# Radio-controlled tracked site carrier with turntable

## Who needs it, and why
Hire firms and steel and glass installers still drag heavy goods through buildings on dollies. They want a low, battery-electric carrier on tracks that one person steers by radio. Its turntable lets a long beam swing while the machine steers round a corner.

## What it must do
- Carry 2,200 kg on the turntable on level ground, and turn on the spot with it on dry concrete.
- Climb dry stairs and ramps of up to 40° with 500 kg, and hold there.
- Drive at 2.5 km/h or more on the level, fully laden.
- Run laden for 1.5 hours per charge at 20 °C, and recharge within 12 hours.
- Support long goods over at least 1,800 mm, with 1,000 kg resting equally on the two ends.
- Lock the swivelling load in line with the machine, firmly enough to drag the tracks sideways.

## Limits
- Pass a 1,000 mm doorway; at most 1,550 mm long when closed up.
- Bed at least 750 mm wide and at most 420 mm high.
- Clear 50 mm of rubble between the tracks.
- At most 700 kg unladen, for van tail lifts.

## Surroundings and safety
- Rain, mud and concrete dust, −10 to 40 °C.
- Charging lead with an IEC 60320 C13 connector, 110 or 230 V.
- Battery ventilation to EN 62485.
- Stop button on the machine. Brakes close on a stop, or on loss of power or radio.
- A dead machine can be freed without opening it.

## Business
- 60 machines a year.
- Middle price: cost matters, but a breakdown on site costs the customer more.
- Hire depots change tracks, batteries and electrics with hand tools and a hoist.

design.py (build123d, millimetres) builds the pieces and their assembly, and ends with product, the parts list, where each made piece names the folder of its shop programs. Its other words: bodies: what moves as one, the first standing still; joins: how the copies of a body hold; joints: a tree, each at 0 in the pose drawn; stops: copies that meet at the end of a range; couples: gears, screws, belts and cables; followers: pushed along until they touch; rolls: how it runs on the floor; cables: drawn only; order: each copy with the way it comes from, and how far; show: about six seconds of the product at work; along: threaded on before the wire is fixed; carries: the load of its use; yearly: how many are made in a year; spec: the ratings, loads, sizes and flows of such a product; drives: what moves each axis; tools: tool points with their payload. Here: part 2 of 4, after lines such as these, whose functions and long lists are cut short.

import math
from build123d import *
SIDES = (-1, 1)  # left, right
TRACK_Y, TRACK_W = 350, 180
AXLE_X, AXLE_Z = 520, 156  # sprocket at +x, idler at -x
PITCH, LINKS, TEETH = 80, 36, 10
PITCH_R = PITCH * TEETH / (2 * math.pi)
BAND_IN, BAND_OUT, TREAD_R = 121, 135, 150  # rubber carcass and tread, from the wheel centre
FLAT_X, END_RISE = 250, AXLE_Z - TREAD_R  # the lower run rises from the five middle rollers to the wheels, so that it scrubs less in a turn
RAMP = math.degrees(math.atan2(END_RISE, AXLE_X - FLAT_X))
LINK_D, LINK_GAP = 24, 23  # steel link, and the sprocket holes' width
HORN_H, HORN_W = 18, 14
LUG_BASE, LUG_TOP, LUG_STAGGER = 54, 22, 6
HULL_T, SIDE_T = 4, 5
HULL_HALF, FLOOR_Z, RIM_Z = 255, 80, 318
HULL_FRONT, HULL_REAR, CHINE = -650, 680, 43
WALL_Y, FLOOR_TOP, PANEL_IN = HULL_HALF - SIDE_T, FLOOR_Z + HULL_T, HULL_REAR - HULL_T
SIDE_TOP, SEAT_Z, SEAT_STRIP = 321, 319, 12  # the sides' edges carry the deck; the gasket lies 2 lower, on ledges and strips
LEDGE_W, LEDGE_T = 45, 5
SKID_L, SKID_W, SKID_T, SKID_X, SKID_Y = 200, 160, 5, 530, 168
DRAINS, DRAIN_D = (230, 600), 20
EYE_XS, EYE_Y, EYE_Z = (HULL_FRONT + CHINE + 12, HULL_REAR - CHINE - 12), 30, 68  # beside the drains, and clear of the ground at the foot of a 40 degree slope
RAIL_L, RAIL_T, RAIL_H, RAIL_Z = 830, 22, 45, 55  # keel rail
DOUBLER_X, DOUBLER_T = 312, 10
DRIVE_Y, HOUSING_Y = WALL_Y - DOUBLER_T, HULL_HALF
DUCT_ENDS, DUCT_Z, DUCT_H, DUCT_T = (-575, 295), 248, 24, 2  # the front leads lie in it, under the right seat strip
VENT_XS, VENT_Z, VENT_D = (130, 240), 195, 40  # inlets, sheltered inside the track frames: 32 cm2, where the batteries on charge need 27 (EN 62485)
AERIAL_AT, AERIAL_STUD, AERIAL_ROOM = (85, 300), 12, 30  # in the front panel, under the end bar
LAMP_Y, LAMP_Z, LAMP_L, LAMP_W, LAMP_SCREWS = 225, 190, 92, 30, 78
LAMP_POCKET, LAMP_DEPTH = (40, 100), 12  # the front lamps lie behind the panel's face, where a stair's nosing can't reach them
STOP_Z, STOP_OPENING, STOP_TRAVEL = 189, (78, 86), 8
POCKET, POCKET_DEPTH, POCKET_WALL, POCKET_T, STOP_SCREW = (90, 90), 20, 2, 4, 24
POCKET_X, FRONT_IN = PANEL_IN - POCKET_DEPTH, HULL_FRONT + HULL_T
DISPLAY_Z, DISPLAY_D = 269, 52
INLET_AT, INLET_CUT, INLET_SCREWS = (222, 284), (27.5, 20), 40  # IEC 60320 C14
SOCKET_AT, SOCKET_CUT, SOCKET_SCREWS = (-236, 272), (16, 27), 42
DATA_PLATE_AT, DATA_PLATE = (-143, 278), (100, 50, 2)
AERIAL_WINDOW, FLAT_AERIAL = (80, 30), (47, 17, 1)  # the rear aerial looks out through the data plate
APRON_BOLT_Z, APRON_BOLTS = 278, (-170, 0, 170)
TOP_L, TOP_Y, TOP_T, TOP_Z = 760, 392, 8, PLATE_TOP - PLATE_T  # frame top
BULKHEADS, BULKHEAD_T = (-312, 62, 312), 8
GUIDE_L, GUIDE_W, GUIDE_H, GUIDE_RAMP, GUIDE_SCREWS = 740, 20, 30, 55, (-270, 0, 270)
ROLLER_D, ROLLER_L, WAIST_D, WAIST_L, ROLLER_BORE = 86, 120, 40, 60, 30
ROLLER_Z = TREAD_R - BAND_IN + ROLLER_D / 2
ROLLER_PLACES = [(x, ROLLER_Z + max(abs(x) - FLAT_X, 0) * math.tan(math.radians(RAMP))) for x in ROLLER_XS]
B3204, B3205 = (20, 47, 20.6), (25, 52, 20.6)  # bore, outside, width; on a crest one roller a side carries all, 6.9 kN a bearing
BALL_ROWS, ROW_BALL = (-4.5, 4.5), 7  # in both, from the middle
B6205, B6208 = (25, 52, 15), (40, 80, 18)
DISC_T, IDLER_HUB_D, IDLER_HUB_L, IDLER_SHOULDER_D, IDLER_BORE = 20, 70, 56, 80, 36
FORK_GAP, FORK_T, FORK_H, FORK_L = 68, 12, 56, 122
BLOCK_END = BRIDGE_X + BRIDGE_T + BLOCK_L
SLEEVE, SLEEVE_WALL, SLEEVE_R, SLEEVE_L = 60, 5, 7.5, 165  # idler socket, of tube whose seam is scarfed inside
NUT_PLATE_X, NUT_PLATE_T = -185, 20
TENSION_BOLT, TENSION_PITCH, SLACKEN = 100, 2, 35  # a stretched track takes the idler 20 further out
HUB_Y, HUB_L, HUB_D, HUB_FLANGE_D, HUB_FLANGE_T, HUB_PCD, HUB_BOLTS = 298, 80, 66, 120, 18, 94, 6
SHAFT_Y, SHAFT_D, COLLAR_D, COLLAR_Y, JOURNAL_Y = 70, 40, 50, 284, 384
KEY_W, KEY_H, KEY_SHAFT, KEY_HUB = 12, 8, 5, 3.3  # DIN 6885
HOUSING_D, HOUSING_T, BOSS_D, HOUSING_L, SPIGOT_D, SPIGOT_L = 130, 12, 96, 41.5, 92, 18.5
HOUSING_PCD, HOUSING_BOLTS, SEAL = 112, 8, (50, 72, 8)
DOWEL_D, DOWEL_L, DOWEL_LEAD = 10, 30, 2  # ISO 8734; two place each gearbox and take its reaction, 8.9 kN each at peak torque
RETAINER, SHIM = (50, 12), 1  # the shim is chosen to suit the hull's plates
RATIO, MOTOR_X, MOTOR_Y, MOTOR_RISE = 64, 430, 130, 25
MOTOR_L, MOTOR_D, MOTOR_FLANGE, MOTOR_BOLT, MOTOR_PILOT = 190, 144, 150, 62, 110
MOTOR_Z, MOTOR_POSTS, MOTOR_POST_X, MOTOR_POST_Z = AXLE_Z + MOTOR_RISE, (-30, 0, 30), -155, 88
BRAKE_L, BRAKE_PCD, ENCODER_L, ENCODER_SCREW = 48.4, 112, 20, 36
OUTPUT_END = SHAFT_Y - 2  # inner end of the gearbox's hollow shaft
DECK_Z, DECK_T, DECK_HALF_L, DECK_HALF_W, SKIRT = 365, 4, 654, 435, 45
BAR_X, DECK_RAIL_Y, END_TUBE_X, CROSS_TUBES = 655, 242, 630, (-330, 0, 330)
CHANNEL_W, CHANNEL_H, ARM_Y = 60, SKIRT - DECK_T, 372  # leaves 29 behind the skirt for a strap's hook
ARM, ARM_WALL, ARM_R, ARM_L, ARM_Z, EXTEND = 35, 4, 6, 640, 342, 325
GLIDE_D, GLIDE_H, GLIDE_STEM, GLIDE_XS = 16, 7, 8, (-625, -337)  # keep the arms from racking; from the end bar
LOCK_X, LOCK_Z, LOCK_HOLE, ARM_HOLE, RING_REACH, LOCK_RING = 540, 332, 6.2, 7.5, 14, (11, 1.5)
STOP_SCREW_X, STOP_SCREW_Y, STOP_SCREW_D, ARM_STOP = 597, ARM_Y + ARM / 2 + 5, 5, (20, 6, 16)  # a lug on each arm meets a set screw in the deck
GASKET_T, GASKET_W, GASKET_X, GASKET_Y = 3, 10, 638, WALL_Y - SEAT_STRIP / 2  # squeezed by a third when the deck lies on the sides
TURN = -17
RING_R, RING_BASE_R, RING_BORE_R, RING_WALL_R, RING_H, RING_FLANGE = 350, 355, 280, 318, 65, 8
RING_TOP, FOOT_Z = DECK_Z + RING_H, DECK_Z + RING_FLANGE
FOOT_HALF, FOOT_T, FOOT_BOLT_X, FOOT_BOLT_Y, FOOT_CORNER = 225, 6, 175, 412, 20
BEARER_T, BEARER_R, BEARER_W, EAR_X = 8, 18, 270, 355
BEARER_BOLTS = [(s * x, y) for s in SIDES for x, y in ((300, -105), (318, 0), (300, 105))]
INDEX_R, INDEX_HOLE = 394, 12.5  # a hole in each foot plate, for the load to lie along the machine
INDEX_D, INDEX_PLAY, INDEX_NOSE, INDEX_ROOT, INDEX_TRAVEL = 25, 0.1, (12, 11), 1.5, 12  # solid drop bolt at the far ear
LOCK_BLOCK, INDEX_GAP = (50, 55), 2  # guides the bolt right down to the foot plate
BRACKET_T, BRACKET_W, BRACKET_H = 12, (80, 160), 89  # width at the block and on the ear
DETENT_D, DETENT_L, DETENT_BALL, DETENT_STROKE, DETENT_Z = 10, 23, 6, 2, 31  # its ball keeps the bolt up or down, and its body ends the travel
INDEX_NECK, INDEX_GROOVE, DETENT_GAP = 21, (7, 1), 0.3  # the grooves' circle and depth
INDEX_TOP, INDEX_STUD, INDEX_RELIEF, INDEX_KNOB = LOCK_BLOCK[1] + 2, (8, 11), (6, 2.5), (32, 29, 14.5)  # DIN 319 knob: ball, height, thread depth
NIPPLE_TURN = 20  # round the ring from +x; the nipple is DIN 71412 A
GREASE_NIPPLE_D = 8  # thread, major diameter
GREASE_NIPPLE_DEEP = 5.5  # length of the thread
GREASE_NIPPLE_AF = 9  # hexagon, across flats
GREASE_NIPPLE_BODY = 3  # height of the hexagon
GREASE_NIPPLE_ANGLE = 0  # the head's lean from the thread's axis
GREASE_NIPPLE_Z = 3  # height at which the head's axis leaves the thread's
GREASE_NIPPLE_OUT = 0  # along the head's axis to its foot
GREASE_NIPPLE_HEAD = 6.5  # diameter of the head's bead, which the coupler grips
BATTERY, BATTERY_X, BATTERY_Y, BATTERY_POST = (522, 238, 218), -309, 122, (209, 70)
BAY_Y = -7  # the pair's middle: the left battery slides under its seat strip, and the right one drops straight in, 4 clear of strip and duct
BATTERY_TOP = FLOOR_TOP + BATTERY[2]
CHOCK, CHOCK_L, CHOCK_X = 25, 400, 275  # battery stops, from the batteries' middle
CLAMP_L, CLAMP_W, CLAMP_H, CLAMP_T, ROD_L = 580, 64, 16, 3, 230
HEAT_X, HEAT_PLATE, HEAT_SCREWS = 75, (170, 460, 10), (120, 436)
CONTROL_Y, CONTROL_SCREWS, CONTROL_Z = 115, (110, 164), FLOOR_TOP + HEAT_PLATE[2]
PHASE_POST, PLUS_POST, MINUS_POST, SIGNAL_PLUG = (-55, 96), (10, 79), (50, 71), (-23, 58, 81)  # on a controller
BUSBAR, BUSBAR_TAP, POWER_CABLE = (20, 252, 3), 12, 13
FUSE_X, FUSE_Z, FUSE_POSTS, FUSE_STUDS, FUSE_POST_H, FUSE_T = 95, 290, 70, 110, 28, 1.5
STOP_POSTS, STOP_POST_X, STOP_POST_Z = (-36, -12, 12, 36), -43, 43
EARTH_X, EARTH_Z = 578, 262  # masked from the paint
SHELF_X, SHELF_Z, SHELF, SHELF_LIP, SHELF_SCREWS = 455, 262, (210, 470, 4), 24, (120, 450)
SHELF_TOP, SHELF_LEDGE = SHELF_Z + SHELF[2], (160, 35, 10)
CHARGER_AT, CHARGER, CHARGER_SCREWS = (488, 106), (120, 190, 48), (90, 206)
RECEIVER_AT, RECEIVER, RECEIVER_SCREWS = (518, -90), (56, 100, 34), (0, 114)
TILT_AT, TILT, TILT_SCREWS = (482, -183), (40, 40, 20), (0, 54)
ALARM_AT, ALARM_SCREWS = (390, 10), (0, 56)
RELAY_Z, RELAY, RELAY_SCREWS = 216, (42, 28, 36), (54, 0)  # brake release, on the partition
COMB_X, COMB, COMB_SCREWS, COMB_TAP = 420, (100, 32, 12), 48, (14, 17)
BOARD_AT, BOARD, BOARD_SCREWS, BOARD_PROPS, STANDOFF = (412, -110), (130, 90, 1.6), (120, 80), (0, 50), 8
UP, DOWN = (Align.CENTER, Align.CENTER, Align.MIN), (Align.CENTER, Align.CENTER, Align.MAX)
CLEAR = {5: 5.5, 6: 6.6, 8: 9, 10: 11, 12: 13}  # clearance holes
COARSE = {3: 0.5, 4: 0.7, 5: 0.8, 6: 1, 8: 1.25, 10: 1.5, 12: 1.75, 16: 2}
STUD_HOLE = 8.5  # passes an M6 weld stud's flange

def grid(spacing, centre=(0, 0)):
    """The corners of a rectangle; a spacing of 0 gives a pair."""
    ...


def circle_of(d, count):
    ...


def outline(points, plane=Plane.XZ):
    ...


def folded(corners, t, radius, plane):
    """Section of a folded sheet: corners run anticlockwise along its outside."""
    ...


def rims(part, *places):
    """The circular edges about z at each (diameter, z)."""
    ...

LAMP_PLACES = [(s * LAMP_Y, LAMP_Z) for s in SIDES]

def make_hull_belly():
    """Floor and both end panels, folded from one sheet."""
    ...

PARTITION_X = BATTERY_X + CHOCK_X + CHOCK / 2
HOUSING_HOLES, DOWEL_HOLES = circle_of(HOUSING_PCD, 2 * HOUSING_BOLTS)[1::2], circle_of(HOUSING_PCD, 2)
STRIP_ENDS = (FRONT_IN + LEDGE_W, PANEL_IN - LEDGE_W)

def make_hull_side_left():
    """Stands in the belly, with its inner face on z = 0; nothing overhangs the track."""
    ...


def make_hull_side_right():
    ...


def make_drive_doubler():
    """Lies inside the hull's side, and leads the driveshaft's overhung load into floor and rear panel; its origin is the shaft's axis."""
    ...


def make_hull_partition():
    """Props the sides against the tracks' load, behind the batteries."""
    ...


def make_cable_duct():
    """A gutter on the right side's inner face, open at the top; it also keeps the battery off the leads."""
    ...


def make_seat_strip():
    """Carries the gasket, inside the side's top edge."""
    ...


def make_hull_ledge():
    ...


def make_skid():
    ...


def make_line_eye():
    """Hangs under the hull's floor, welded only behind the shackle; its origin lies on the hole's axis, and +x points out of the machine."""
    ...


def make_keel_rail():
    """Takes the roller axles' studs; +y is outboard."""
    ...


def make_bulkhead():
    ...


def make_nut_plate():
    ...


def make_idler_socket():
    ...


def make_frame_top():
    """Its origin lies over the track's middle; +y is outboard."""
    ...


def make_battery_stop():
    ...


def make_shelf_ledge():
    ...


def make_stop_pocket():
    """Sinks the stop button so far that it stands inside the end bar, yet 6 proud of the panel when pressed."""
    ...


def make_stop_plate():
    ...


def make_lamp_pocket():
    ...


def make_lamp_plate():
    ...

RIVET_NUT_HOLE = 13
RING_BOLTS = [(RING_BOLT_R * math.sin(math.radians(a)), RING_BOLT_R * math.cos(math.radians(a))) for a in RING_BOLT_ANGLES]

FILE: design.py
def make_lock_bracket():
    """Hangs outside the bearer's ear and carries the lock block; the lock's load lies in its plane. y is up."""
    half = [(BRACKET_W[0] / 2, 0), (BRACKET_W[1] / 2, BRACKET_H - 20), (BRACKET_W[1] / 2, BRACKET_H)]
    with BuildPart() as bracket:
        with BuildSketch():
            add(outline(half + [(-x, y) for x, y in half[::-1]], Plane.XY))
            fillet(vertices(), 6)
        extrude(amount=BRACKET_T)
    return bracket.part


LOCK_BLOCK_X = EAR_X + BRACKET_T + LOCK_BLOCK[0] / 2 - INDEX_R


def make_lock_block():
    """Its origin lies on the bolt's axis, in its underside; +x points away from the ring."""
    side, height = LOCK_BLOCK
    with BuildPart() as block:
        with Locations((LOCK_BLOCK_X, 0, 0)):
            Box(side, side, height, align=UP)
        Hole(INDEX_D / 2)
        chamfer(rims(block, (INDEX_D, height)), 1)
        with BuildSketch(Plane.XZ):
            with Locations((0, DETENT_Z)):
                Circle(DETENT_D / 2)
        extrude(amount=side / 2, mode=Mode.SUBTRACT)
    return block.part


INDEX_GROOVES = (DETENT_Z - INDEX_TRAVEL, DETENT_Z)  # the ball lies in the first when the bolt is lifted
NECK_ENDS = (INDEX_GROOVES[0] - DETENT_D / 2, INDEX_GROOVES[1] + DETENT_D / 2)


def make_index_pin():
    """Dropped, its shoulder is flush with the block's underside, on z = 0."""
    shank, nose, neck, stud = (INDEX_D - INDEX_PLAY) / 2, INDEX_NOSE[0] / 2, INDEX_NECK / 2, INDEX_STUD[0] / 2
    tip, relief, end = -INDEX_NOSE[1], INDEX_TOP + INDEX_RELIEF[1], INDEX_TOP + INDEX_STUD[1]
    half = [(0, tip), (nose, tip), (nose, -INDEX_ROOT), (nose + INDEX_ROOT, 0), (shank, 0), (shank, NECK_ENDS[0]), (neck, NECK_ENDS[0]), (neck, NECK_ENDS[1]), (shank, NECK_ENDS[1]),
            (shank, INDEX_TOP), (INDEX_RELIEF[0] / 2, INDEX_TOP), (INDEX_RELIEF[0] / 2, relief), (stud, relief), (stud, end), (0, end)]
    with BuildPart() as pin:
        revolve(outline(half), Axis.Z)
        chamfer(rims(pin, (2 * nose, tip), (2 * shank, 0), (2 * shank, INDEX_TOP), (2 * stud, end)), 1)
        with Locations(*[(0, 0, z) for z in INDEX_GROOVES]):
            Torus(neck - INDEX_GROOVE[1] + INDEX_GROOVE[0] / 2, INDEX_GROOVE[0] / 2, mode=Mode.SUBTRACT)
    return pin.part


# ---------------------------------------------------------------- carriers of the electrics

CLAMP_LINE = [(-CLAMP_W / 2, CLAMP_H), (-CLAMP_W / 2, 0), (CLAMP_W / 2, 0), (CLAMP_W / 2, CLAMP_H)]
SHELF_LINE = [(-SHELF[0] / 2, SHELF_LIP), (-SHELF[0] / 2, 0), (SHELF[0] / 2, 0), (SHELF[0] / 2, SHELF_LIP)]
CONTROL_HOLES = [p for s in SIDES for p in grid(CONTROL_SCREWS, (0, s * CONTROL_Y))]
UNIT_SCREWS = grid(CHARGER_SCREWS, CHARGER_AT) + grid(RECEIVER_SCREWS, RECEIVER_AT) + grid(TILT_SCREWS, TILT_AT) + grid(ALARM_SCREWS, ALARM_AT)
BOARD_HOLES = grid(BOARD_SCREWS) + grid(BOARD_PROPS)
BOARD_POSTS = [(BOARD_AT[0] - v, BOARD_AT[1] + u) for u, v in BOARD_HOLES]


def make_battery_clamp():
    with BuildPart() as clamp:
        extrude(folded(CLAMP_LINE, CLAMP_T, CLAMP_T, Plane.YZ), amount=CLAMP_L / 2, both=True)
        with GridLocations(2 * CHOCK_X, 0, 2, 1):
            Hole(CLEAR[8] / 2)
    return clamp.part


def make_heat_plate():
    """Spreads the controllers' heat into the floor."""
    with BuildPart() as plate:
        with BuildSketch():
            RectangleRounded(*HEAT_PLATE[:2], 8)
        extrude(amount=HEAT_PLATE[2])
        with Locations(*CONTROL_HOLES, *grid(HEAT_SCREWS)):
            Hole(6 / 2)
    return plate.part


def make_busbar():
    with BuildPart() as bar:
        with BuildSketch():
            RectangleRounded(*BUSBAR[:2], 4)
        extrude(amount=BUSBAR[2])
        with GridLocations(0, 2 * CONTROL_Y, 1, 2):
            Hole(CLEAR[6] / 2)
        with Locations((0, -BUSBAR_TAP)):
            Hole(CLEAR[8] / 2)
    return bar.part


def make_shelf():
    """Bridges the gearboxes and carries charger, receiver, inclinometer, alarm and board."""
    with BuildPart() as shelf:
        extrude(folded(SHELF_LINE, SHELF[2], SHELF[2], Plane.XZ), amount=SHELF[1] / 2, both=True)
        with Locations(*grid(SHELF_SCREWS)):
            Hole(CLEAR[6] / 2)
        with Locations(*grid((0, COMB_SCREWS), (COMB_X - SHELF_X, 0))):
            Hole(4.5 / 2)
        with Locations(*[(x - SHELF_X, y) for x, y in UNIT_SCREWS]):
            Hole(4 / 2)
        with Locations(*[(x - SHELF_X, y) for x, y in BOARD_POSTS]):
            Hole(3 / 2)
    return shelf.part


def make_cable_comb():
    """Hangs under the shelf; the four power cables press into it. y is up, from the shelf's underside."""
    drop = SHELF_Z - STOP_Z - STOP_POST_Z - POWER_LUG[2] / 2 - LUG_CRANK
    with BuildPart() as comb:
        with BuildSketch():
            RectangleRounded(*COMB[:2], 3, align=(Align.CENTER, Align.MAX))
            with Locations(*[(y, -drop) for y in STOP_POSTS]):
                Circle(POWER_CABLE / 2, mode=Mode.SUBTRACT)
                Rectangle(POWER_CABLE - 2, COMB[1], align=(Align.CENTER, Align.MAX), mode=Mode.SUBTRACT)
        extrude(amount=COMB[2])
        with Locations(*[Pos(s * COMB_SCREWS / 2, 0, COMB[2] / 2) * Rot(-90, 0, 0) for s in SIDES]):
            Hole(4 / 2, COMB_TAP[0])
            Hole((4 - COARSE[4]) / 2, COMB_TAP[1])
    return comb.part


def make_interface_board():
    """Joins the CAN bus, chains stop button, charger and the receiver's stop relays into the key line, and flashes the lamps."""
    with BuildPart() as board:
        Box(*BOARD, align=UP)
        with Locations(*BOARD_HOLES):
            Hole(3.2 / 2)
    return board.part


# ---------------------------------------------------------------- bought units

TRACK_LINE = [(-AXLE_X, 0), (AXLE_X, 0), (FLAT_X, -END_RISE), (-FLAT_X, -END_RISE)]  # the track runs round this at an even distance


def track_station(s):
    """A place on the track, s along its pitch line from over the idler; z points outward from TRACK_LINE."""
    heading = 0
    for start, end, bend in zip(TRACK_LINE, TRACK_LINE[1:] + TRACK_LINE[:1], (180 - RAMP, RAMP, RAMP, 180 - RAMP)):
        run, wrap = math.dist(start, end), PITCH_R * math.radians(bend)
        if s <= run + wrap:
            return Pos(start[0], 0, start[1]) * Rot(0, heading, 0) * Pos(min(s, run), 0, 0) * Rot(0, math.degrees(max(s - run, 0) / PITCH_R), 0)
        s, heading = s - run - wrap, heading + bend


def frustum(low, high):
    """A block between two rectangles, each (length, y0, y1, z)."""
    with BuildPart() as block:
        for length, y0, y1, z in (low, high):
            with BuildSketch(Plane.XY.offset(z)):
                with Locations((0, (y0 + y1) / 2)):
                    Rectangle(length, y1 - y0)
        loft(ruled=True)
    return block.part


def make_track():
    """Endless rubber track with steel links, guide horns and staggered tread blocks."""
    inner, edge = LINK_GAP / 2, TRACK_W / 2
    lug = frustum((LUG_BASE, inner + 1, edge - 0.5, BAND_OUT - 5), (LUG_TOP, inner + 5, edge - 6, TREAD_R))
    horn = frustum((30, inner + 0.2, inner + HORN_W, BAND_IN + 2), (14, inner + 2, inner + HORN_W - 4, BAND_IN - HORN_H))
    places = [track_station((k + 0.5) * PITCH) for k in range(LINKS)]
    core = outline(TRACK_LINE[::-1], Plane.XY)
    with BuildPart() as track:
        with BuildSketch(Plane.XZ.offset(inner), Plane.XZ.offset(-edge)):
            offset(core, BAND_OUT, mode=Mode.ADD)
            offset(core, BAND_IN, mode=Mode.SUBTRACT)
        extrude(amount=edge - inner)
        with Locations(*[place * Pos(0, 0, PITCH_R) for place in places]):
            Cylinder(LINK_D / 2, LINK_GAP + HORN_W, rotation=(90, 0, 0))
        with Locations(*[place * Rot(0, 0, turn) for place in places for turn in (0, 180)]):
            add(horn)
        with Locations(*[track_station(((k + 0.5) * PITCH + s * LUG_STAGGER)) * Rot(0, 0, 90 + 90 * s) for k in range(LINKS) for s in SIDES]):
            add(lug)
    return track.part


def make_gearbox_right():
    """Origin: on the output's axis, in the face that lies on the doubler."""
    y, face, neck = MOTOR_Y - DRIVE_Y, MOTOR_X - AXLE_X, 46
    inlet = Plane.YZ.offset(face).shift_origin((face, y, MOTOR_RISE))
    with BuildPart() as case:
        with BuildSketch(Plane.XZ):
            Circle(HOUSING_D / 2)
        extrude(amount=neck)
        with BuildSketch(Plane.XZ.offset(neck)):
            Polygon((face + 15, -64), (66, -64), (66, 90), (face + 15, 90), align=None)
            fillet(vertices().group_by(Axis.X)[-1], 45)
        extrude(amount=DRIVE_Y - SHAFT_Y - neck)
        with BuildSketch(inlet):
            RectangleRounded(MOTOR_FLANGE, MOTOR_FLANGE, 12)
        extrude(amount=15)
        for d, start, end in ((SPIGOT_D, 0, 4), (55.1, 0, DRIVE_Y), (116, 20, 155)):  # pilot, output bore, gear chamber
            with BuildSketch(Plane.XZ.offset(start)):
                Circle(d / 2)
            extrude(amount=end - start, mode=Mode.SUBTRACT)
        with BuildSketch(Plane.XZ):
            with Locations(*DOWEL_HOLES):
                Circle(DOWEL_D / 2 + 0.01)
        extrude(amount=DOWEL_L - SIDE_T - DOUBLER_T + 1, mode=Mode.SUBTRACT)
        with BuildSketch(Plane.XZ):
            with Locations(*HOUSING_HOLES):
                Circle(8 / 2)
        with BuildSketch(inlet):
            with GridLocations(2 * MOTOR_BOLT, 2 * MOTOR_BOLT, 2, 2):
                Circle(8 / 2)
        extrude(amount=17, mode=Mode.SUBTRACT)
        for d, depth in ((MOTOR_PILOT + 0.05, 3.5), (42.1, 60)):
            with BuildSketch(inlet):
                Circle(d / 2)
            extrude(amount=depth, mode=Mode.SUBTRACT)
    return case.part


def make_gearbox_left():
    with BuildPart() as case:
        add(make_gearbox_right())
        mirror(about=Plane.XZ, mode=Mode.REPLACE)
    return case.part


def make_gearbox_output():
    """Hollow shaft with crown wheel and planet carrier; z counts from the machine's middle."""
    steps = [(55, 85.1), (70, 95), (55, 145), (106, 160), (55, 190), (112, 219.9), (55, DRIVE_Y - 4), (50, COLLAR_Y - B6208[2] - SHIM)]
    points, start = [(SHAFT_D / 2, OUTPUT_END)], OUTPUT_END
    for d, end in steps:
        points += [(d / 2, start), (d / 2, end)]
        start = end
    with BuildPart() as output:
        revolve(outline(points + [(SHAFT_D / 2, start)]), Axis.Z)
        Box(SHAFT_D / 2 + KEY_HUB, KEY_W, start, align=(Align.MIN, Align.CENTER, Align.MIN), mode=Mode.SUBTRACT)
    return output.part


def make_gearbox_pinion():
    """Hollow input, a keyed drive fit on the motor's shaft; x counts from the motor's flange."""
    with BuildPart() as pinion:
        revolve(outline([(4, 11.995), (4, 21), (35, 21), (35, 14), (58, 14), (58, 0), (31, 0), (31, 11.995)], Plane.XY), Axis.X)
        with Locations((17.5, 0, 0)):
            Box(27, 8, 15.3, align=UP, mode=Mode.SUBTRACT)
    return pinion.part


def make_motor_stator():
    """Origin: in the flange's face; the shaft points to +x."""
    with BuildPart() as stator:
        with BuildSketch(Plane.YZ):
            RectangleRounded(MOTOR_FLANGE, MOTOR_FLANGE, 12)
            with GridLocations(2 * MOTOR_BOLT, 2 * MOTOR_BOLT, 2, 2):
                Circle(CLEAR[8] / 2, mode=Mode.SUBTRACT)
        extrude(amount=-12)
        revolve(outline([(3, 0), (3, MOTOR_PILOT / 2), (-12, MOTOR_PILOT / 2), (-12, MOTOR_D / 2), (3 - MOTOR_L, MOTOR_D / 2), (-MOTOR_L, MOTOR_D / 2 - 3), (-MOTOR_L, 0)], Plane.XY), Axis.X)
        with BuildSketch(Plane.YZ.offset(-20)):  # cooling ribs
            with PolarLocations(MOTOR_D / 2, 16, 11.25):
                Rectangle(10, 4)
        extrude(amount=-110)
        with Locations((MOTOR_POST_X, 0, 50)):
            Box(40, 90, MOTOR_POST_Z - 56, align=UP)
        with Locations(*[(MOTOR_POST_X, y, MOTOR_POST_Z) for y in MOTOR_POSTS]):
            Cylinder(7, 6, align=DOWN)
            Cylinder(6 / 2, 13, align=DOWN, mode=Mode.SUBTRACT)
        revolve(outline([(3, 0), (3, 12.55), (-25, 12.55), (-25, 41), (-170, 41), (-170, 12.55), (-MOTOR_L, 12.55), (-MOTOR_L, 0)], Plane.XY), Axis.X, mode=Mode.SUBTRACT)
        with BuildSketch(Plane.YZ.offset(-MOTOR_L)):
            with PolarLocations(BRAKE_PCD / 2, 3, 90):
                Circle(6 / 2)
        extrude(amount=15, mode=Mode.SUBTRACT)
    return stator.part


def make_motor_rotor():
    steps = [(24, 0), (25, -25.1), (81, -169.9), (25, -MOTOR_L), (19, -225), (12, -252)]
    points, start = [(30, 0)], 30
    for d, end in steps:
        points += [(start, d / 2), (end, d / 2)]
        start = end
    with BuildPart() as rotor:
        revolve(outline(points + [(start, 0)], Plane.XY), Axis.X)
        with Locations((17, 0, 0)):  # keys, as delivered
            Box(22, 8, 15, align=UP)
        with Locations((-MOTOR_L - 10, 0, 0)):
            Box(16, 6, 12, align=UP)
    return rotor.part


def make_brake_body():
    """Coil body, armature and spacer sleeves; z counts from the motor's tail."""
    with BuildPart() as brake:
        revolve(outline([(20, 9.2), (62, 9.2), (62, 16.4), (64, 16.4), (64, BRAKE_L), (20, BRAKE_L)]), Axis.Z)
        with PolarLocations(BRAKE_PCD / 2, 3):
            Cylinder(5, 9.2, align=UP)
            Hole(6.4 / 2)
        with Locations(*[(0, s * ENCODER_SCREW, BRAKE_L) for s in SIDES]):
            Hole(4 / 2, 9)
    return brake.part


def make_brake_disc():
    with BuildPart() as disc:
        revolve(outline([(9.515, 0.1), (48, 0.1), (48, 9.1), (17, 9.1), (17, 20), (9.515, 20)]), Axis.Z)
        Box(12.3, 6, 20, align=(Align.MIN, Align.CENTER, Align.MIN), mode=Mode.SUBTRACT)
    return disc.part


def make_encoder_head():
    with BuildPart() as head:
        with BuildSketch():
            SlotCenterToCenter(2 * ENCODER_SCREW, 14, rotation=90)
        extrude(amount=4)
        Cylinder(28, ENCODER_L, align=UP)
        Cylinder(15.5, 16, align=UP, mode=Mode.SUBTRACT)
        with GridLocations(0, 2 * ENCODER_SCREW, 1, 2):
            Hole(4.5 / 2)
    return head.part


def make_encoder_ring():
    with BuildPart() as ring:
        with Locations((0, 0, 8)):
            Cylinder(15, 8)
        Hole(12.04 / 2)
    return ring.part


RACE_R, RACE_Z, BALL_R = 306, 28, 7
NIPPLE_SEAT = Rot(0, 0, NIPPLE_TURN) * Pos(RING_WALL_R + 3, 0, RACE_Z) * Rot(0, 90, 0)  # on a boss of the outer ring


def make_turntable_base():
    """Lower, outer ring of the ball race."""
    with BuildPart() as ring:
        revolve(outline([(RACE_R + 1, 0), (RING_BASE_R, 0), (RING_BASE_R, RING_FLANGE), (RING_WALL_R, RING_FLANGE), (RING_WALL_R, 41), (RACE_R + 1, 41)]), Axis.Z)
        chamfer(rims(ring, (2 * RING_BASE_R, RING_FLANGE), (2 * RING_WALL_R, 41)), 2)
        with Locations(NIPPLE_SEAT):
            Cylinder(7, 5, align=DOWN)
            Hole(GREASE_NIPPLE_D / 2, GREASE_NIPPLE_DEEP + 2)
            Hole(3 / 2, RING_WALL_R - RACE_R)
        with Locations((0, 0, RACE_Z)):
            Torus(RACE_R, BALL_R + 0.05, mode=Mode.SUBTRACT)
        with Locations(*[Pos(s * x, s * y, 0) * Rot(180, 0, 0) for s in SIDES for x, y in RING_BOLTS]):
            CounterSinkHole(CLEAR[10] / 2, 22.4 / 2, RING_FLANGE, 90)
    return ring.part


def make_turntable_ring():
    """Upper, inner ring, with the row of balls."""
    neck = RING_BORE_R + 10
    with BuildPart() as ring:
        revolve(outline([(RING_BORE_R, 10), (neck, 10), (RACE_R - 1, 17), (RACE_R - 1, 39), (neck, 44), (neck, RING_H - RING_FLANGE),
                         (RING_R, RING_H - RING_FLANGE), (RING_R, RING_H), (RING_BORE_R, RING_H)]), Axis.Z)
        fillet(rims(ring, (2 * RING_R, RING_H), (2 * RING_BORE_R, RING_H)), 2)
        with Locations((0, 0, RACE_Z)):
            Torus(RACE_R, BALL_R)  # the balls as one ring
        with Locations(*[(x, y, RING_H) for x, y in BEARER_BOLTS]):
            Hole(CLEAR[10] / 2, RING_FLANGE)
    return ring.part


BATTERY_POSTS = [(BATTERY_POST[0], s * BATTERY_POST[1], BATTERY[2] + 4) for s in SIDES]  # plus, minus


def make_battery():
    with BuildPart() as battery:
        with BuildSketch():
            RectangleRounded(BATTERY[0] - 4, BATTERY[1] - 4, 8)
        extrude(amount=BATTERY[2] - 28)
        with BuildSketch(Plane.XY.offset(BATTERY[2])):  # lid
            RectangleRounded(*BATTERY[:2], 10)
        extrude(amount=-28)
        with Locations(*BATTERY_POSTS):
            Cylinder(10, 4, align=DOWN)
            Hole(8 / 2, 13)
    return battery.part


CONTROL_POSTS = [(PHASE_POST[0], y, PHASE_POST[1]) for y in MOTOR_POSTS] + [(x, 0, z) for x, z in (PLUS_POST, MINUS_POST)]


def make_controller():
    with BuildPart() as controller:
        Box(140, 180, 8, align=UP)
        Box(138, 150, 66, align=UP)
        fillet(controller.edges().filter_by(Axis.Z), 5)
        with Locations((PHASE_POST[0], 0, 0)):
            Box(26, 92, PHASE_POST[1] - 6, align=UP)
        with Locations(SIGNAL_PLUG):  # keyed 23-way plug
            Box(20, 30, 20, align=DOWN)
        with Locations(*CONTROL_POSTS):
            Cylinder(8, 20, align=DOWN)
            Hole(6 / 2, 13)
        with Locations(*grid(CONTROL_SCREWS)):
            Hole(CLEAR[6] / 2)
    return controller.part


STOP_UNIT_POSTS = [(STOP_POST_X, y, STOP_POST_Z) for y in STOP_POSTS]
STOP_TAPS = (-22, 46)  # x and top of the terminal strip for the small leads


def make_stop_contactor():
    """Isolator and line contactor in the plus line, with a link for the minus cables; origin: on the plunger's axis, in the mounting face."""
    with BuildPart() as unit:
        Box(85, 100, 68, align=(Align.MAX, Align.CENTER, Align.CENTER))
        fillet(unit.edges().filter_by(Axis.X), 5)
        with Locations(*STOP_UNIT_POSTS):
            Cylinder(8, 12, align=DOWN)
            Hole(8 / 2, 13)
        with Locations((STOP_TAPS[0], 0, STOP_TAPS[1])):
            Box(14, 88, 14, align=DOWN)
        revolve(outline([(0, 0), (0, 5.05), (-14, 5.05), (-14, 8.1), (-18 - STOP_TRAVEL, 8.1), (-18 - STOP_TRAVEL, 0)], Plane.XY), Axis.X, mode=Mode.SUBTRACT)
        with BuildSketch(Plane.YZ):
            with GridLocations(0, 2 * STOP_SCREW, 1, 2):
                Circle(5 / 2)
        extrude(amount=-11, mode=Mode.SUBTRACT)
    return unit.part


def make_stop_plunger():
    with BuildPart() as plunger:
        revolve(outline([(-18, 0), (-18, 8), (-14, 8), (-14, 5), (22, 5), (22, 4), (32, 4), (32, 0)], Plane.XY), Axis.X)
    return plunger.part


def make_stop_knob():
    with BuildPart() as knob:
        with BuildSketch(Plane.XY):
            with BuildLine():
                Polyline((34, 0), (34, 4), (22, 4), (22, 11), (28, 13), (28, 29), (35, 29))
                ThreePointArc((35, 29), (40.3, 15), (42, 0))
                Line((42, 0), (34, 0))
            make_face()
            fillet(vertices().group_by(Axis.Y)[-1], 2.5)
        revolve(axis=Axis.X)
    return knob.part


# Panel parts: z points out of the panel, y up.

def make_lamp_base():
    with BuildPart() as base:
        with BuildSketch():
            RectangleRounded(LAMP_W, LAMP_L, 10)
        extrude(amount=4)
        Cylinder(11.6 / 2, 8, align=DOWN)
        with GridLocations(0, LAMP_SCREWS, 1, 2):
            Hole(4.5 / 2)
    return base.part


def make_lamp_lens():
    with BuildPart() as lens:
        with BuildSketch(Plane.XY.offset(4)):
            RectangleRounded(LAMP_W - 4, LAMP_SCREWS - 10, 6)
        extrude(amount=8)
        fillet(lens.edges().group_by(Axis.Z)[-1], 3)
        with Locations((0, 0, 12)), GridLocations(0, 15, 1, 4):  # an optic over each LED
            Cone(6.5, 4, 1.5, align=UP)
    return lens.part


def make_display():
    with BuildPart() as display:
        Cylinder(30, 5, align=UP)
        chamfer(rims(display, (60, 5)), 2)
        Cylinder(DISPLAY_D / 2, 42, align=DOWN)
        with Locations((0, 0, 5)):
            Box(32, 22, 1.5, align=DOWN, mode=Mode.SUBTRACT)
    return display.part


def make_display_screen():
    with BuildPart() as screen:
        with Locations((0, 0, 3.5)):
            Box(32, 22, 1, align=UP)
    return screen.part


def make_display_nut():
    with BuildPart() as nut:
        Cylinder(29, 8, align=UP)
        Hole(DISPLAY_D / 2)
    return nut.part


def make_breaker():
    with BuildPart() as breaker:
        with Locations((0, 0, -HULL_T)):
            Box(14, 29, 34, align=DOWN)
            Cylinder(10 / 2, 11, align=UP)
            Cylinder(3.5, 15, align=UP)
    return breaker.part


def flanged_socket(cut, screws, depth):
    """A panel connector whose two countersunk screws lie along x."""
    with BuildPart() as socket:
        with BuildSketch():
            RectangleRounded(cut[0] + 4, cut[1] + 4, 3)
            SlotCenterToCenter(screws, 10)
        extrude(amount=3)
        with BuildSketch():
            RectangleRounded(cut[0] - 0.6, cut[1] - 0.6, 2)
        extrude(amount=-depth)
        with Locations((0, 0, 3)):
            Box(cut[0] - 3.5, cut[1] - 4, 16, align=DOWN, mode=Mode.SUBTRACT)
            with GridLocations(screws, 0, 2, 1):
                CounterSinkHole(3.4 / 2, 6.72 / 2, 3, 90)
    return socket.part


def make_charging_inlet():
    with BuildPart() as inlet:
        add(flanged_socket(INLET_CUT, INLET_SCREWS, 24))
        with Locations((-7, -2, -13), (7, -2, -13), (0, 2, -13)):
            Box(2, 4, 12, align=UP)
    return inlet.part


INLET_LEADS = ((7, -2), (3, 6))  # mains and earth: diameter, and height over the inlet's middle


def make_inlet_boot():
    """Covers the inlet's live back, over which it is stretched by 5%."""
    with BuildPart() as boot:
        with BuildSketch(Plane.XY.offset(-HULL_T)):
            RectangleRounded(INLET_CUT[0] + 4.4, INLET_CUT[1] + 4.4, 4.5)
        extrude(amount=-37)
        with BuildSketch(Plane.XY.offset(-HULL_T)):
            RectangleRounded(INLET_CUT[0] - 1.7, INLET_CUT[1] - 1.7, 1.5)
        extrude(amount=-34, mode=Mode.SUBTRACT)
        for d, rise in INLET_LEADS:
            with Locations((0, rise)):
                Hole(d / 2)
    return boot.part


def make_auxiliary_socket():
    """Two power poles, and between them two pilot pins for the brake release."""
    with BuildPart() as socket:
        add(flanged_socket(SOCKET_CUT[::-1], SOCKET_SCREWS, 24))
        with Locations((-7, 0, -13), (7, 0, -13)):
            Box(7, 7, 14, align=UP)
        with Locations((0, -2.5, -13), (0, 2.5, -13)):
            Cylinder(1, 10, align=UP)
    return socket.part

def cased_unit(size, screws):
    """A sealed case on a foot with screw ears."""
    with BuildPart() as unit:
        Box(*size, align=UP)
        fillet(unit.edges().filter_by(Axis.Z), 5)
        chamfer(unit.edges().group_by(Axis.Z)[-1], 2)
        Box(screws[0] + 14, screws[1] + 12, 4, align=UP)
        with Locations(*grid(screws)):
            Hole(4.5 / 2)
    return unit.part


def make_charger():
    with BuildPart() as charger:
        add(cased_unit(CHARGER, CHARGER_SCREWS))
        with Locations((0, 0, CHARGER[2])), GridLocations(12, 0, 9, 1):  # cooling fins
            Box(7, CHARGER[1], 8, align=DOWN, mode=Mode.SUBTRACT)
    return charger.part


def make_receiver():
    return cased_unit(RECEIVER, RECEIVER_SCREWS)


def make_inclinometer():
    return cased_unit(TILT, TILT_SCREWS)


def make_release_relay():
    return cased_unit(RELAY, RELAY_SCREWS)


def make_alarm():
    with BuildPart() as alarm:
        with BuildSketch():
            SlotCenterToCenter(ALARM_SCREWS[1], 12, rotation=90)
        extrude(amount=4)
        Cylinder(21, 26, align=UP)
        with Locations((0, 0, 26)):
            Hole(4, 6)
        with Locations(*grid(ALARM_SCREWS)):
            Hole(4.5 / 2)
    return alarm.part


FUSE_HOLDER_POSTS = [(s * FUSE_POSTS / 2, 0, FUSE_POST_H) for s in SIDES]
COVER_CATCH = 12


def make_fuse_holder():
    with BuildPart() as holder:
        Box(FUSE_STUDS + 16, 30, 6, align=UP)
        Box(FUSE_POSTS + 20, 30, 20, align=UP)
        with Locations(*FUSE_HOLDER_POSTS):
            Cylinder(9, 8, align=DOWN)
            Hole(8 / 2, 15)
        with GridLocations(FUSE_STUDS, 0, 2, 1):
            Hole(STUD_HOLE / 2)
        with Locations((0, 0, COVER_CATCH)), GridLocations(0, 30, 1, 2):
            Box(FUSE_POSTS + 20, 1.2, 2, align=UP, mode=Mode.SUBTRACT)
    return holder.part


def make_fuse_cover():
    """Clips into the holder's grooves, over fuse and lugs."""
    half = [(16.5, COVER_CATCH), (16.5, 47.5), (0, 47.5), (0, 46), (15, 46), (15, COVER_CATCH + 2), (14.4, COVER_CATCH + 2), (15, COVER_CATCH)]
    with BuildPart() as cover:
        extrude(outline(half, Plane.YZ), amount=FUSE_POSTS / 2 + POWER_LUG[3] + 2, both=True)
        mirror(about=Plane.XZ)
    return cover.part


def make_main_fuse():
    with BuildPart() as fuse:
        Box(FUSE_POSTS + 20, 19, FUSE_T, align=UP)
        Box(36, 22, 10)
        with GridLocations(FUSE_POSTS, 0, 2, 1):
            Hole(8.6 / 2)
    return fuse.part


POWER_LUG, PHASE_LUG = (8, 3, 14, 38), (6, 2, 10, 32)  # bolt, palm thickness, barrel diameter, length from the bolt
LUG_CRANK = 0.2  # the barrel stands clear of the terminal's face


def cable_lug(bolt, t, barrel, length):
    with BuildPart() as lug:
        with BuildSketch():
            Circle(bolt)
            Rectangle(length / 2, barrel - 2, align=(Align.MIN, Align.CENTER))
        extrude(amount=t)
        with BuildSketch(Plane.YZ.offset(length)):
            with Locations((0, barrel / 2 + LUG_CRANK)):
                Circle(barrel / 2)
        extrude(amount=bolt + 5 - length)
        Hole(bolt / 2 + 0.2)
    return lug.part


def make_terminal_boot():
    """Covers a battery's post, bolt and lug, and clips round the lug's barrel."""
    _, _, barrel, length = POWER_LUG
    mouth = Plane.YZ.shift_origin((0, 0, barrel / 2 + LUG_CRANK))
    with BuildPart() as boot:
        with Locations((0, 0, -3)):
            Cylinder(12, 19, align=UP)
        fillet(rims(boot, (24, 16)), 2)
        with BuildSketch(mouth):
            Circle(barrel / 2 + 1.5)
        extrude(amount=length + 4)
        with Locations((0, 0, -3)):
            Cylinder(10.5, 17.5, align=UP, mode=Mode.SUBTRACT)
        with BuildSketch(mouth):
            Circle(barrel / 2)
            Rectangle(barrel - 1.6, barrel, align=(Align.CENTER, Align.MAX))
        extrude(amount=length + 4, mode=Mode.SUBTRACT)
    return boot.part


def make_wading_plug():
    r = DRAIN_D / 2
    with BuildPart() as plug:
        revolve(outline([(0, -3), (r + 3, -3), (r + 3, 0), (r, 0), (r, HULL_T), (r + 1, HULL_T), (r - 1, HULL_T + 4), (0, HULL_T + 4)]), Axis.Z)
    return plug.part


def make_vent():
    """Louvred plug; z points out of the hull from the wall's inner face, y up."""
    r = VENT_D / 2
    with BuildPart() as vent:
        with Locations((0, 0, -2)), GridLocations(0, 8, 1, 4):
            Box(VENT_D, 1, 12, rotation=(30, 0, 0))
        Cylinder(r, 4 * SIDE_T, mode=Mode.INTERSECT)
        revolve(outline([(r - 1.5, -8), (r + 3, -8), (r + 3, 0), (r, 0), (r, SIDE_T), (r + 0.8, SIDE_T), (r - 0.5, SIDE_T + 1.5), (r - 1.5, SIDE_T + 1.5)]), Axis.Z)
    return vent.part


def make_aerial():
    with BuildPart() as aerial:
        Cylinder(12, 10, align=UP)
        fillet(rims(aerial, (24, 10)), 4)
        Cylinder(AERIAL_STUD / 2, 13, align=DOWN)
    return aerial.part


def make_rear_aerial():
    with BuildPart() as aerial:
        Box(*FLAT_AERIAL, align=DOWN)
    return aerial.part


def foam_tape(length):
    with BuildPart() as tape:
        Box(length, GASKET_W, GASKET_T, align=UP)
    return tape.part


def make_lock_pin():
    """Detent pin; its shoulder lies on z = 0, and its long head holds the ring stiffly out in the skirt's notch."""
    with BuildPart() as pin:
        revolve(outline([(0, RING_REACH - 4), (4, RING_REACH - 4), (4, 0), (3, 0), (3, -CHANNEL_W - 6), (2.1, -CHANNEL_W - 7), (0, -CHANNEL_W - 7)]), Axis.Z)
        Box(3.5, 6, RING_REACH + 3.5, align=UP)
        with Locations((0, 0, RING_REACH)):
            Cylinder(LOCK_RING[1] + 0.15, 6, rotation=(0, 90, 0), mode=Mode.SUBTRACT)
        with Locations((LOCK_HOLE / 2 - 1.25, 0, -CHANNEL_W - 1.5)):  # the sprung ball stands out behind the tube; drawn pressed in
            Sphere(1.25)
    return pin.part


def make_lock_ring():
    with BuildPart() as ring:
        Torus(*LOCK_RING)
    return ring.part


def make_glide():
    """Its split stem snaps in behind the arm's wall."""
    head, stem, tip = GLIDE_D / 2, GLIDE_STEM / 2 - 0.05, -ARM_WALL - 5
    with BuildPart() as glide:
        revolve(outline([(0, GLIDE_H), (head, GLIDE_H), (head, 0), (stem, 0), (stem, -ARM_WALL), (stem + 0.4, -ARM_WALL), (stem - 0.6, tip), (0, tip)]), Axis.Z)
        chamfer(rims(glide, (GLIDE_D, GLIDE_H)), 2)
        Cylinder(stem - 1.2, -tip, align=DOWN, mode=Mode.SUBTRACT)
        with PolarLocations(0, 2, angular_range=180):
            Box(1.5, GLIDE_D, -tip, align=DOWN, mode=Mode.SUBTRACT)
    return glide.part


def make_index_knob():
    d, height, depth = INDEX_KNOB
    with BuildPart() as knob:
        with Locations((0, 0, height - d / 2)):
            Sphere(d / 2)
        split(bisect_by=Plane.XY)
        Cylinder(INDEX_STUD[0] / 2, depth, align=UP, mode=Mode.SUBTRACT)
    return knob.part


def make_detent_body():
    """Its nose lies on z = 0, and a rolled lip keeps the ball."""
    r, lip = DETENT_BALL / 2, 0.36
    with BuildPart() as body:
        Cylinder(DETENT_D / 2, DETENT_L, align=DOWN)
        chamfer(body.edges().filter_by(GeomType.CIRCLE), 0.8)
        Cylinder(math.sqrt(r ** 2 - (r - DETENT_STROKE - lip) ** 2) + 0.02, lip, align=DOWN, mode=Mode.SUBTRACT)
        with Locations((0, 0, -lip)):
            Cylinder(r + 0.05, 0.6 * DETENT_L, align=DOWN, mode=Mode.SUBTRACT)
        with BuildSketch(Plane.XY.offset(-DETENT_L)):
            RegularPolygon(DETENT_D / 4, 6, major_radius=False)
        extrude(amount=4, mode=Mode.SUBTRACT)
    return body.part


def make_detent_ball():
    with BuildPart() as ball:
        with Locations((0, 0, DETENT_STROKE - DETENT_BALL / 2)):
            Sphere(DETENT_BALL / 2)
    return ball.part


def make_grease_nipple_nipple():
    lean = math.radians(GREASE_NIPPLE_ANGLE)
    along = (math.sin(lean), 0, math.cos(lean))
    with BuildPart() as nipple:
        Cylinder(GREASE_NIPPLE_D / 2, GREASE_NIPPLE_DEEP, align=(Align.CENTER, Align.CENTER, Align.MAX))
        chamfer(nipple.edges().group_by(Axis.Z)[0], 0.6)
        with BuildSketch():
            RegularPolygon(GREASE_NIPPLE_AF / 2, 6, major_radius=False, rotation=30)  # a flat faces +x
        extrude(amount=GREASE_NIPPLE_BODY)
        with BuildSketch(Plane(origin=(0, 0, GREASE_NIPPLE_Z), x_dir=(along[2], 0, -along[0]), z_dir=(0, -1, 0))):  # half the head
            f = GREASE_NIPPLE_OUT
            Polygon((0, 0), (3, 0), (3, f), (2.45, f + 1.4), (2.45, f + 2.8), (GREASE_NIPPLE_HEAD / 2, f + 3.8), (GREASE_NIPPLE_HEAD / 2, f + 4.9), (1.6, f + 7.5), (0, f + 7.5), align=None)
        revolve(axis=Axis((0, 0, GREASE_NIPPLE_Z), along))
        with Locations(Plane(origin=(0, 0, GREASE_NIPPLE_Z), x_dir=(along[2], 0, -along[0]), z_dir=along).offset(GREASE_NIPPLE_OUT + 7.5)):
            Cylinder(1, 1, mode=Mode.SUBTRACT)
            with Locations((0, 0, -0.9)):
                Sphere(0.9)  # the ball that closes it
        with Locations((0, 0, -GREASE_NIPPLE_DEEP)):
            Cylinder(1.25, GREASE_NIPPLE_DEEP + GREASE_NIPPLE_Z, align=(Align.CENTER, Align.CENTER, Align.MIN), mode=Mode.SUBTRACT)
    return nipple.part


def make_shaft_seal():
    """z counts from the air side."""
    r, outer, w = SEAL[0] / 2, SEAL[1] / 2, SEAL[2]
    with BuildPart() as seal:
        revolve(outline([(r, 0), (outer, 0), (outer, w), (outer - 2, w), (outer - 2, 2), (r + 3, 2), (r + 3, w - 1), (r, w - 1), (r, w - 3), (r + 1, 3), (r, 1)]), Axis.Z)
    return seal.part


# ---------------------------------------------------------------- standard parts

HEX = {6: (10, 4, 5.2), 8: (13, 5.3, 6.8), 10: (16, 6.4, 8.4), 12: (18, 7.5, 10.8), 16: (24, 10, 14.8)}  # across flats, head, nut
CAP = {3: (5.5, 2.5), 4: (7, 3), 6: (10, 5), 8: (13, 6)}  # head, key
BUTTON = {4: (7.6, 2.2, 2.5), 5: (9.5, 2.75, 3), 6: (10.5, 3.3, 4), 8: (14, 4.4, 5)}  # head, height, key
SUNK = {3: (6.72, 2), 10: (22.4, 6)}  # head, key
WASHER = {6: (6.4, 12, 1.6), 8: (8.4, 16, 1.6), 10: (10.5, 20, 2), 12: (13, 24, 2.5)}
SPRING_WASHER, SEALING_RING = {6: (6.1, 11.8, 1.6), 8: (8.1, 14.8, 2)}, (6.2, 9.9, 1)  # DIN 127 pressed flat, DIN 7603


def hexagon(af, height, both=False):
    with BuildPart() as prism:
        with BuildSketch():
            RegularPolygon(af / 2, 6, major_radius=False)
        extrude(amount=height)
        c = af * 0.06
        foot = [(af / 2, 0), (af / 2 + 1.5 * c, c)] if both else [(af / 2 + 1.5 * c, 0)]
        revolve(outline([(0, 0), *foot, (af / 2 + 1.5 * c, height - c), (af / 2, height), (0, height)]), Axis.Z, mode=Mode.INTERSECT)
    return prism.part


def socket_screw(head, d, length, key, depth):
    """head: half section from the shank's top to the top face."""
    top = head[-1][1]
    with BuildPart() as screw:
        revolve(outline([(0, -length), (d / 2 - 0.3, -length), (d / 2, 0.3 - length), *head, (0, top)]), Axis.Z)
        with BuildSketch(Plane.XY.offset(top)):
            RegularPolygon(key / 2, 6, major_radius=False)
        extrude(amount=-depth, mode=Mode.SUBTRACT)
    return screw.part


def hex_bolt(d, length):
    with BuildPart() as bolt:
        add(hexagon(*HEX[d][:2]))
        Cylinder(d / 2, length, align=DOWN)
        chamfer(rims(bolt, (d, -length)), 0.6)
    return bolt.part


def cap_screw(d, length):
    head, key = CAP[d]
    return socket_screw([(d / 2, 0), (head / 2, 0), (head / 2, 0.9 * d), (head / 2 - 0.1 * d, d)], d, length, key, 0.55 * d)


def button_screw(d, length):
    head, k, key = BUTTON[d]
    return socket_screw([(d / 2, 0), (head / 2, 0), (head / 2, 0.2 * k), (0.4 * head, 0.65 * k), (0.23 * head, k)], d, length, key, 0.55 * k)


def sunk_screw(d, length):
    head, key = SUNK[d]
    return socket_screw([(d / 2, (d - head) / 2), (head / 2, 0)], d, length, key, 0.4 * d)


def set_screw(d, length):
    return socket_screw([(d / 2, 0)], d, length, d / 2, 0.55 * d)


def hex_nut(d, height=None, af=None):
    with BuildPart() as nut:
        add(hexagon(af or HEX[d][0], height or HEX[d][2], both=True))
        Hole(d / 2)
    return nut.part


def nylon_insert_nut(d):
    af, _, height = HEX[d]
    with BuildPart() as nut:
        add(hex_nut(d))
        with Locations((0, 0, height)):
            Cone(0.47 * af, 0.4 * af, 0.3 * d, align=UP)
        Hole(d / 2)
    return nut.part


def flat_ring(bore, outside, t):
    with BuildPart() as ring:
        Cylinder(outside / 2, t, align=UP)
        Hole(bore / 2)
    return ring.part


def threaded_rod(d, length):
    with BuildPart() as rod:
        Cylinder(d / 2, length, align=DOWN)
        chamfer(rims(rod, (d, -length)), 0.6)
    return rod.part


def make_dowel():
    with BuildPart() as pin:
        with Locations((0, 0, DOWEL_LEAD)):
            Cylinder(DOWEL_D / 2, DOWEL_L - DOWEL_LEAD, align=UP)
        fillet(pin.edges().sort_by(Axis.Z)[-1], 0.08 * DOWEL_D)  # the end that is struck
        Cone(DOWEL_D / 2 - DOWEL_LEAD * math.tan(math.radians(15)), DOWEL_D / 2, DOWEL_LEAD, align=UP)
    return pin.part


def weld_stud(length):
    with BuildPart() as stud:
        Cylinder(7.5 / 2, 1, align=UP)
        Cylinder(6 / 2, length, align=UP)
    return stud.part


def make_weld_nut():
    """Closed, so that no water gets in along the thread."""
    with BuildPart() as nut:
        add(hexagon(17, 16))
        Cylinder(10 / 2, 13, align=UP, mode=Mode.SUBTRACT)
    return nut.part


def rivet_nut(neck):
    r = RIVET_NUT_HOLE / 2
    with BuildPart() as nut:  # drawn before its neck is folded
        revolve(outline([(5.5, 2), (9.5, 2), (9.5, 0), (r, 0), (r, -neck - 10), (5, -neck - 10), (5, -neck), (5.5, -neck)]), Axis.Z)
    return nut.part


def make_standoff():
    with BuildPart() as standoff:
        add(hexagon(5.5, STANDOFF))
        Cylinder(3 / 2, 6, align=DOWN)
        with Locations((0, 0, STANDOFF)):
            Hole(3 / 2, 6)
    return standoff.part


def bearing_ring(size, outer, rows=()):
    """One ring of a sealed ball bearing; the seals and the rows of balls go with the outer one."""
    bore, outside, w = size
    land = 0.16 * (outside - bore)
    split, rim = bore / 2 + land, outside / 2 - land
    if outer:
        points = [(split + 0.05, 0.3), (rim, 0.3), (rim, 0), (outside / 2 - 0.6, 0), (outside / 2, 0.6)]
    else:
        points = [(bore / 2, 0.6), (bore / 2 + 0.6, 0), (split, 0)]
    with BuildPart() as ring:
        revolve(outline(points + [(r, w - z) for r, z in points[::-1]]), Axis.Z)
        for z in rows:
            with Locations((0, 0, w / 2 + z)):  # the balls as one ring
                Torus((bore + outside) / 4, ROW_BALL / 2 + (0 if outer else 0.05), mode=Mode.ADD if outer else Mode.SUBTRACT)
    return ring.part


def circlip(groove, other, t, gap):
    with BuildPart() as clip:
        with BuildSketch():
            Circle(max(groove, other) / 2)
            Circle(min(groove, other) / 2, mode=Mode.SUBTRACT)
            Rectangle(gap, 2 * groove, align=(Align.CENTER, Align.MAX), mode=Mode.SUBTRACT)
        extrude(amount=t)
    return clip.part


def parallel_key(length):
    """Stands in a driveshaft's keyway: x is radial, z along the shaft."""
    with BuildPart() as key:
        with BuildSketch(Plane.YZ):
            SlotOverall(length, KEY_W, rotation=90)
        extrude(amount=KEY_H)
    return key.part


# ---------------------------------------------------------------- assembly

def outward(s, x, y, z):
    """On side s, at y from the middle, with z pointing outboard."""
    return Pos(x, s * y, z) * Rot(-90 * s, 0, 0)


def inward(s, x, y, z):
    return Pos(x, s * y, z) * Rot(90 * s, 0, 0)


def facing(way, x, y, z):
    """z points along +x or -x, y up."""
    return Plane(origin=(x, y, z), x_dir=(0, way, 0), z_dir=(way, 0, 0)).location


def turned(s):
    """Half a turn about z for the left side, or for the front end."""
    return Rot(0, 0, 90 - 90 * s)


def up(z):
    return Pos(0, 0, z)


FLIP = Rot(180, 0, 0)
STOP_X = POCKET_X - POCKET_T
BOARD_Z = SHELF_TOP + STANDOFF
PLUS_X, MINUS_X = HEAT_X + PLUS_POST[0], HEAT_X + MINUS_POST[0]
TENSION_HEAD = BLOCK_END + TENSION_BOLT

drive_at = [outward(s, AXLE_X, 0, AXLE_Z) for s in SIDES]
idler_at = [outward(s, -AXLE_X, TRACK_Y, AXLE_Z) for s in SIDES]
roller_at = [outward(s, x, TRACK_Y, z) for s in SIDES for x, z in ROLLER_PLACES]
motor_at = [Pos(MOTOR_X, s * MOTOR_Y, MOTOR_Z) for s in SIDES]
brake_at = [at * Pos(-MOTOR_L, 0, 0) * Rot(0, -90, 0) for at in motor_at]
control_at = [Pos(HEAT_X, s * CONTROL_Y, CONTROL_Z) for s in SIDES]
battery_at = [Pos(BATTERY_X, BAY_Y + s * BATTERY_Y, FLOOR_TOP) for s in SIDES]
lamp_at = [facing(way, x, y, z) for way, x in ((-1, FRONT_IN + LAMP_DEPTH), (1, HULL_REAR)) for y, z in LAMP_PLACES]
busbar_at = [Pos(PLUS_X, 0, CONTROL_Z + PLUS_POST[1]), Pos(MINUS_X, 0, CONTROL_Z + MINUS_POST[1]) * turned(-1)]
stop_at, fuse_at, earth_at = Pos(STOP_X, 0, STOP_Z), inward(-1, FUSE_X, WALL_Y, FUSE_Z), inward(1, EARTH_X, WALL_Y, EARTH_Z)
display_at, table_at = facing(1, HULL_REAR, 0, DISPLAY_Z), Pos(0, 0, RING_TOP) * Rot(0, 0, TURN)
lock_at = [outward(s, end * LOCK_X, ARM_Y + CHANNEL_W / 2, LOCK_Z) for end in SIDES for s in SIDES]
arm_at = [Pos(end * BAR_X, s * ARM_Y, ARM_Z) * turned(end) for end in SIDES for s in SIDES]
arm_stop_at = [Pos(end * (STOP_SCREW_X - EXTEND - (STOP_SCREW_D + ARM_STOP[0]) / 2), s * (ARM_Y + (ARM + ARM_STOP[1]) / 2), ARM_Z + 1 + ARM_STOP[2] / 2) for end in SIDES for s in SIDES]
block_at = table_at * turned(-1) * Pos(INDEX_R, 0, FOOT_Z + FOOT_T + INDEX_GAP - RING_TOP)
index_at, detent_at = block_at * up(INDEX_TRAVEL), block_at * inward(-1, 0, INDEX_NECK / 2 + DETENT_GAP, DETENT_Z)
DETENT_PRESSED = DETENT_STROKE - DETENT_GAP - INDEX_GROOVE[1]
ring_bolt_at = [Pos(s * x, s * y, DECK_Z) for s in SIDES for x, y in RING_BOLTS]
fuse_stud_at = [fuse_at * Pos(s * FUSE_STUDS / 2, 0, 0) for s in SIDES]
guide_screw_at = [Pos(x, s * TRACK_Y, TOP_Z) for s in SIDES for x in GUIDE_SCREWS]
rod_at = [Pos(BATTERY_X + s * CHOCK_X, BAY_Y, BATTERY_TOP + CLAMP_T) for s in SIDES]
roller_bearing_at = [at * up(z) for at in roller_at for z in (-ROLLER_L / 2, ROLLER_L / 2 - B3204[2])]
idler_bearing_at = [at * up(z) for at in idler_at for z in (-IDLER_HUB_L / 2, IDLER_HUB_L / 2 - B3205[2])]
yoke_bolt_at = [at * side * up(FORK_GAP / 2 + FORK_T) for at in idler_at for side in (FLIP, Location())]
sprocket_bolt_at = [at * Pos(x, y, TRACK_Y + DISC_T / 2) for at in drive_at for x, y in circle_of(HUB_PCD, HUB_BOLTS)]
battery_lug_at = [at * Pos(post) for at in battery_at for post in BATTERY_POSTS]
stop_lug_at = [stop_at * Pos(post) * turned(-1) for post in STOP_UNIT_POSTS]
fuse_lug_at = [fuse_at * Pos(post) * up(FUSE_T) * turned(s) for s, post in zip(SIDES, FUSE_HOLDER_POSTS)]
busbar_lug_at = [Pos(x, s * BUSBAR_TAP, CONTROL_Z + post[1] + BUSBAR[2]) for s, x, post in ((-1, PLUS_X, PLUS_POST), (1, MINUS_X, MINUS_POST))]
control_lug_at = [at * Pos(post) for at in control_at for post in CONTROL_POSTS[:3]]
motor_lug_at = [at * Pos(MOTOR_POST_X, y, MOTOR_POST_Z) * turned(-1) for at in motor_at for y in MOTOR_POSTS]
power_lug_at, phase_lug_at = battery_lug_at + stop_lug_at + fuse_lug_at + busbar_lug_at, control_lug_at + motor_lug_at
small_terminal_at = [at * up(PHASE_LUG[1]) for at in phase_lug_at] + [at * Pos(0, s * CONTROL_Y, BUSBAR[2]) for at in busbar_at for s in SIDES]
aerial_at, partition_at = facing(-1, HULL_FRONT, *AERIAL_AT), facing(1, PARTITION_X, 0, 0)
relay_at = partition_at * Pos(0, RELAY_Z, HULL_T)
inlet_at, data_plate_at = facing(1, HULL_REAR, *INLET_AT), facing(1, HULL_REAR, *DATA_PLATE_AT)
EARTH_LUG = (6, 1, 5, 24)


def copies(piece, places):
    return [place * piece for place in places]


if __name__ == "__main__":
    washer_6, washer_8, washer_10, washer_12 = (flat_ring(*WASHER[d]) for d in (6, 8, 10, 12))
    assembly = Compound(children=[
        Location() * make_hull_belly(),  # Hull belly-1
        inward(1, 0, -WALL_Y, 0) * make_hull_side_left(),  # Hull side left-1
        inward(1, 0, WALL_Y, 0) * make_hull_side_right(),  # Hull side right-1
        *copies(make_hull_ledge(), [Pos(x, 0, SEAT_Z) for x in (FRONT_IN + LEDGE_W / 2, PANEL_IN - LEDGE_W / 2)]),  # Hull ledge
        *copies(make_drive_doubler(), [inward(s, AXLE_X, WALL_Y, AXLE_Z) for s in SIDES]),  # Drive doubler
        partition_at * make_hull_partition(),  # Hull partition-1
        *copies(make_seat_strip(), [Pos(sum(STRIP_ENDS) / 2, s * GASKET_Y, SEAT_Z) for s in SIDES]),  # Seat strip
        Pos(sum(DUCT_ENDS) / 2, WALL_Y, DUCT_Z) * make_cable_duct(),  # Cable duct-1
        *copies(make_skid(), [Pos(SKID_X, s * SKID_Y, FLOOR_Z - SKID_T) for s in SIDES]),  # Skid
        *copies(make_line_eye(), [Pos(x, EYE_Y, EYE_Z) * turned(s) for s, x in zip(SIDES, EYE_XS)]),  # Line eye
        *copies(make_battery_stop(), [Pos(BATTERY_X + s * CHOCK_X, BAY_Y, FLOOR_TOP) for s in SIDES]),  # Battery stop
        *copies(make_shelf_ledge(), [Pos(SHELF_X, s * (WALL_Y - SHELF_LEDGE[1] / 2), SHELF_Z) * turned(s) for s in SIDES]),  # Shelf ledge
        Pos(POCKET_X, 0, STOP_Z) * make_stop_pocket(),  # Stop pocket-1
        facing(1, STOP_X, 0, STOP_Z) * make_stop_plate(),  # Stop plate-1
        *copies(make_lamp_pocket(), [Pos(FRONT_IN, y, z) for y, z in LAMP_PLACES]),  # Lamp pocket
        *copies(make_lamp_plate(), [facing(1, FRONT_IN + LAMP_DEPTH, y, z) for y, z in LAMP_PLACES]),  # Lamp plate
        *copies(make_weld_nut(), [facing(1, FRONT_IN, y, APRON_BOLT_Z) for y in APRON_BOLTS]),  # Weld nut
        *copies(weld_stud(16), fuse_stud_at + [earth_at]),  # Wall stud
        *copies(make_keel_rail(), [Pos(0, s * (HULL_HALF + RAIL_T / 2), ROLLER_Z) * turned(s) for s in SIDES]),  # Keel rail
        *copies(make_bulkhead(), [facing(s, x - s * BULKHEAD_T / 2, s * TRACK_Y, AXLE_Z) for s in SIDES for x in BULKHEADS]),  # Bulkhead
        *copies(make_nut_plate(), [facing(s, NUT_PLATE_X + (1 - s) * NUT_PLATE_T / 2, s * TRACK_Y, AXLE_Z) for s in SIDES]),  # Nut plate
        *copies(make_idler_socket(), [Pos(NUT_PLATE_X - SLEEVE_L, s * TRACK_Y, AXLE_Z) for s in SIDES]),  # Idler socket
        *copies(make_frame_top(), [Pos(0, s * TRACK_Y, TOP_Z - TOP_T) * turned(s) for s in SIDES]),  # Frame top
        *copies(make_wading_plug(), [Pos(x, 0, FLOOR_Z) for x in DRAINS]),  # Wading plug
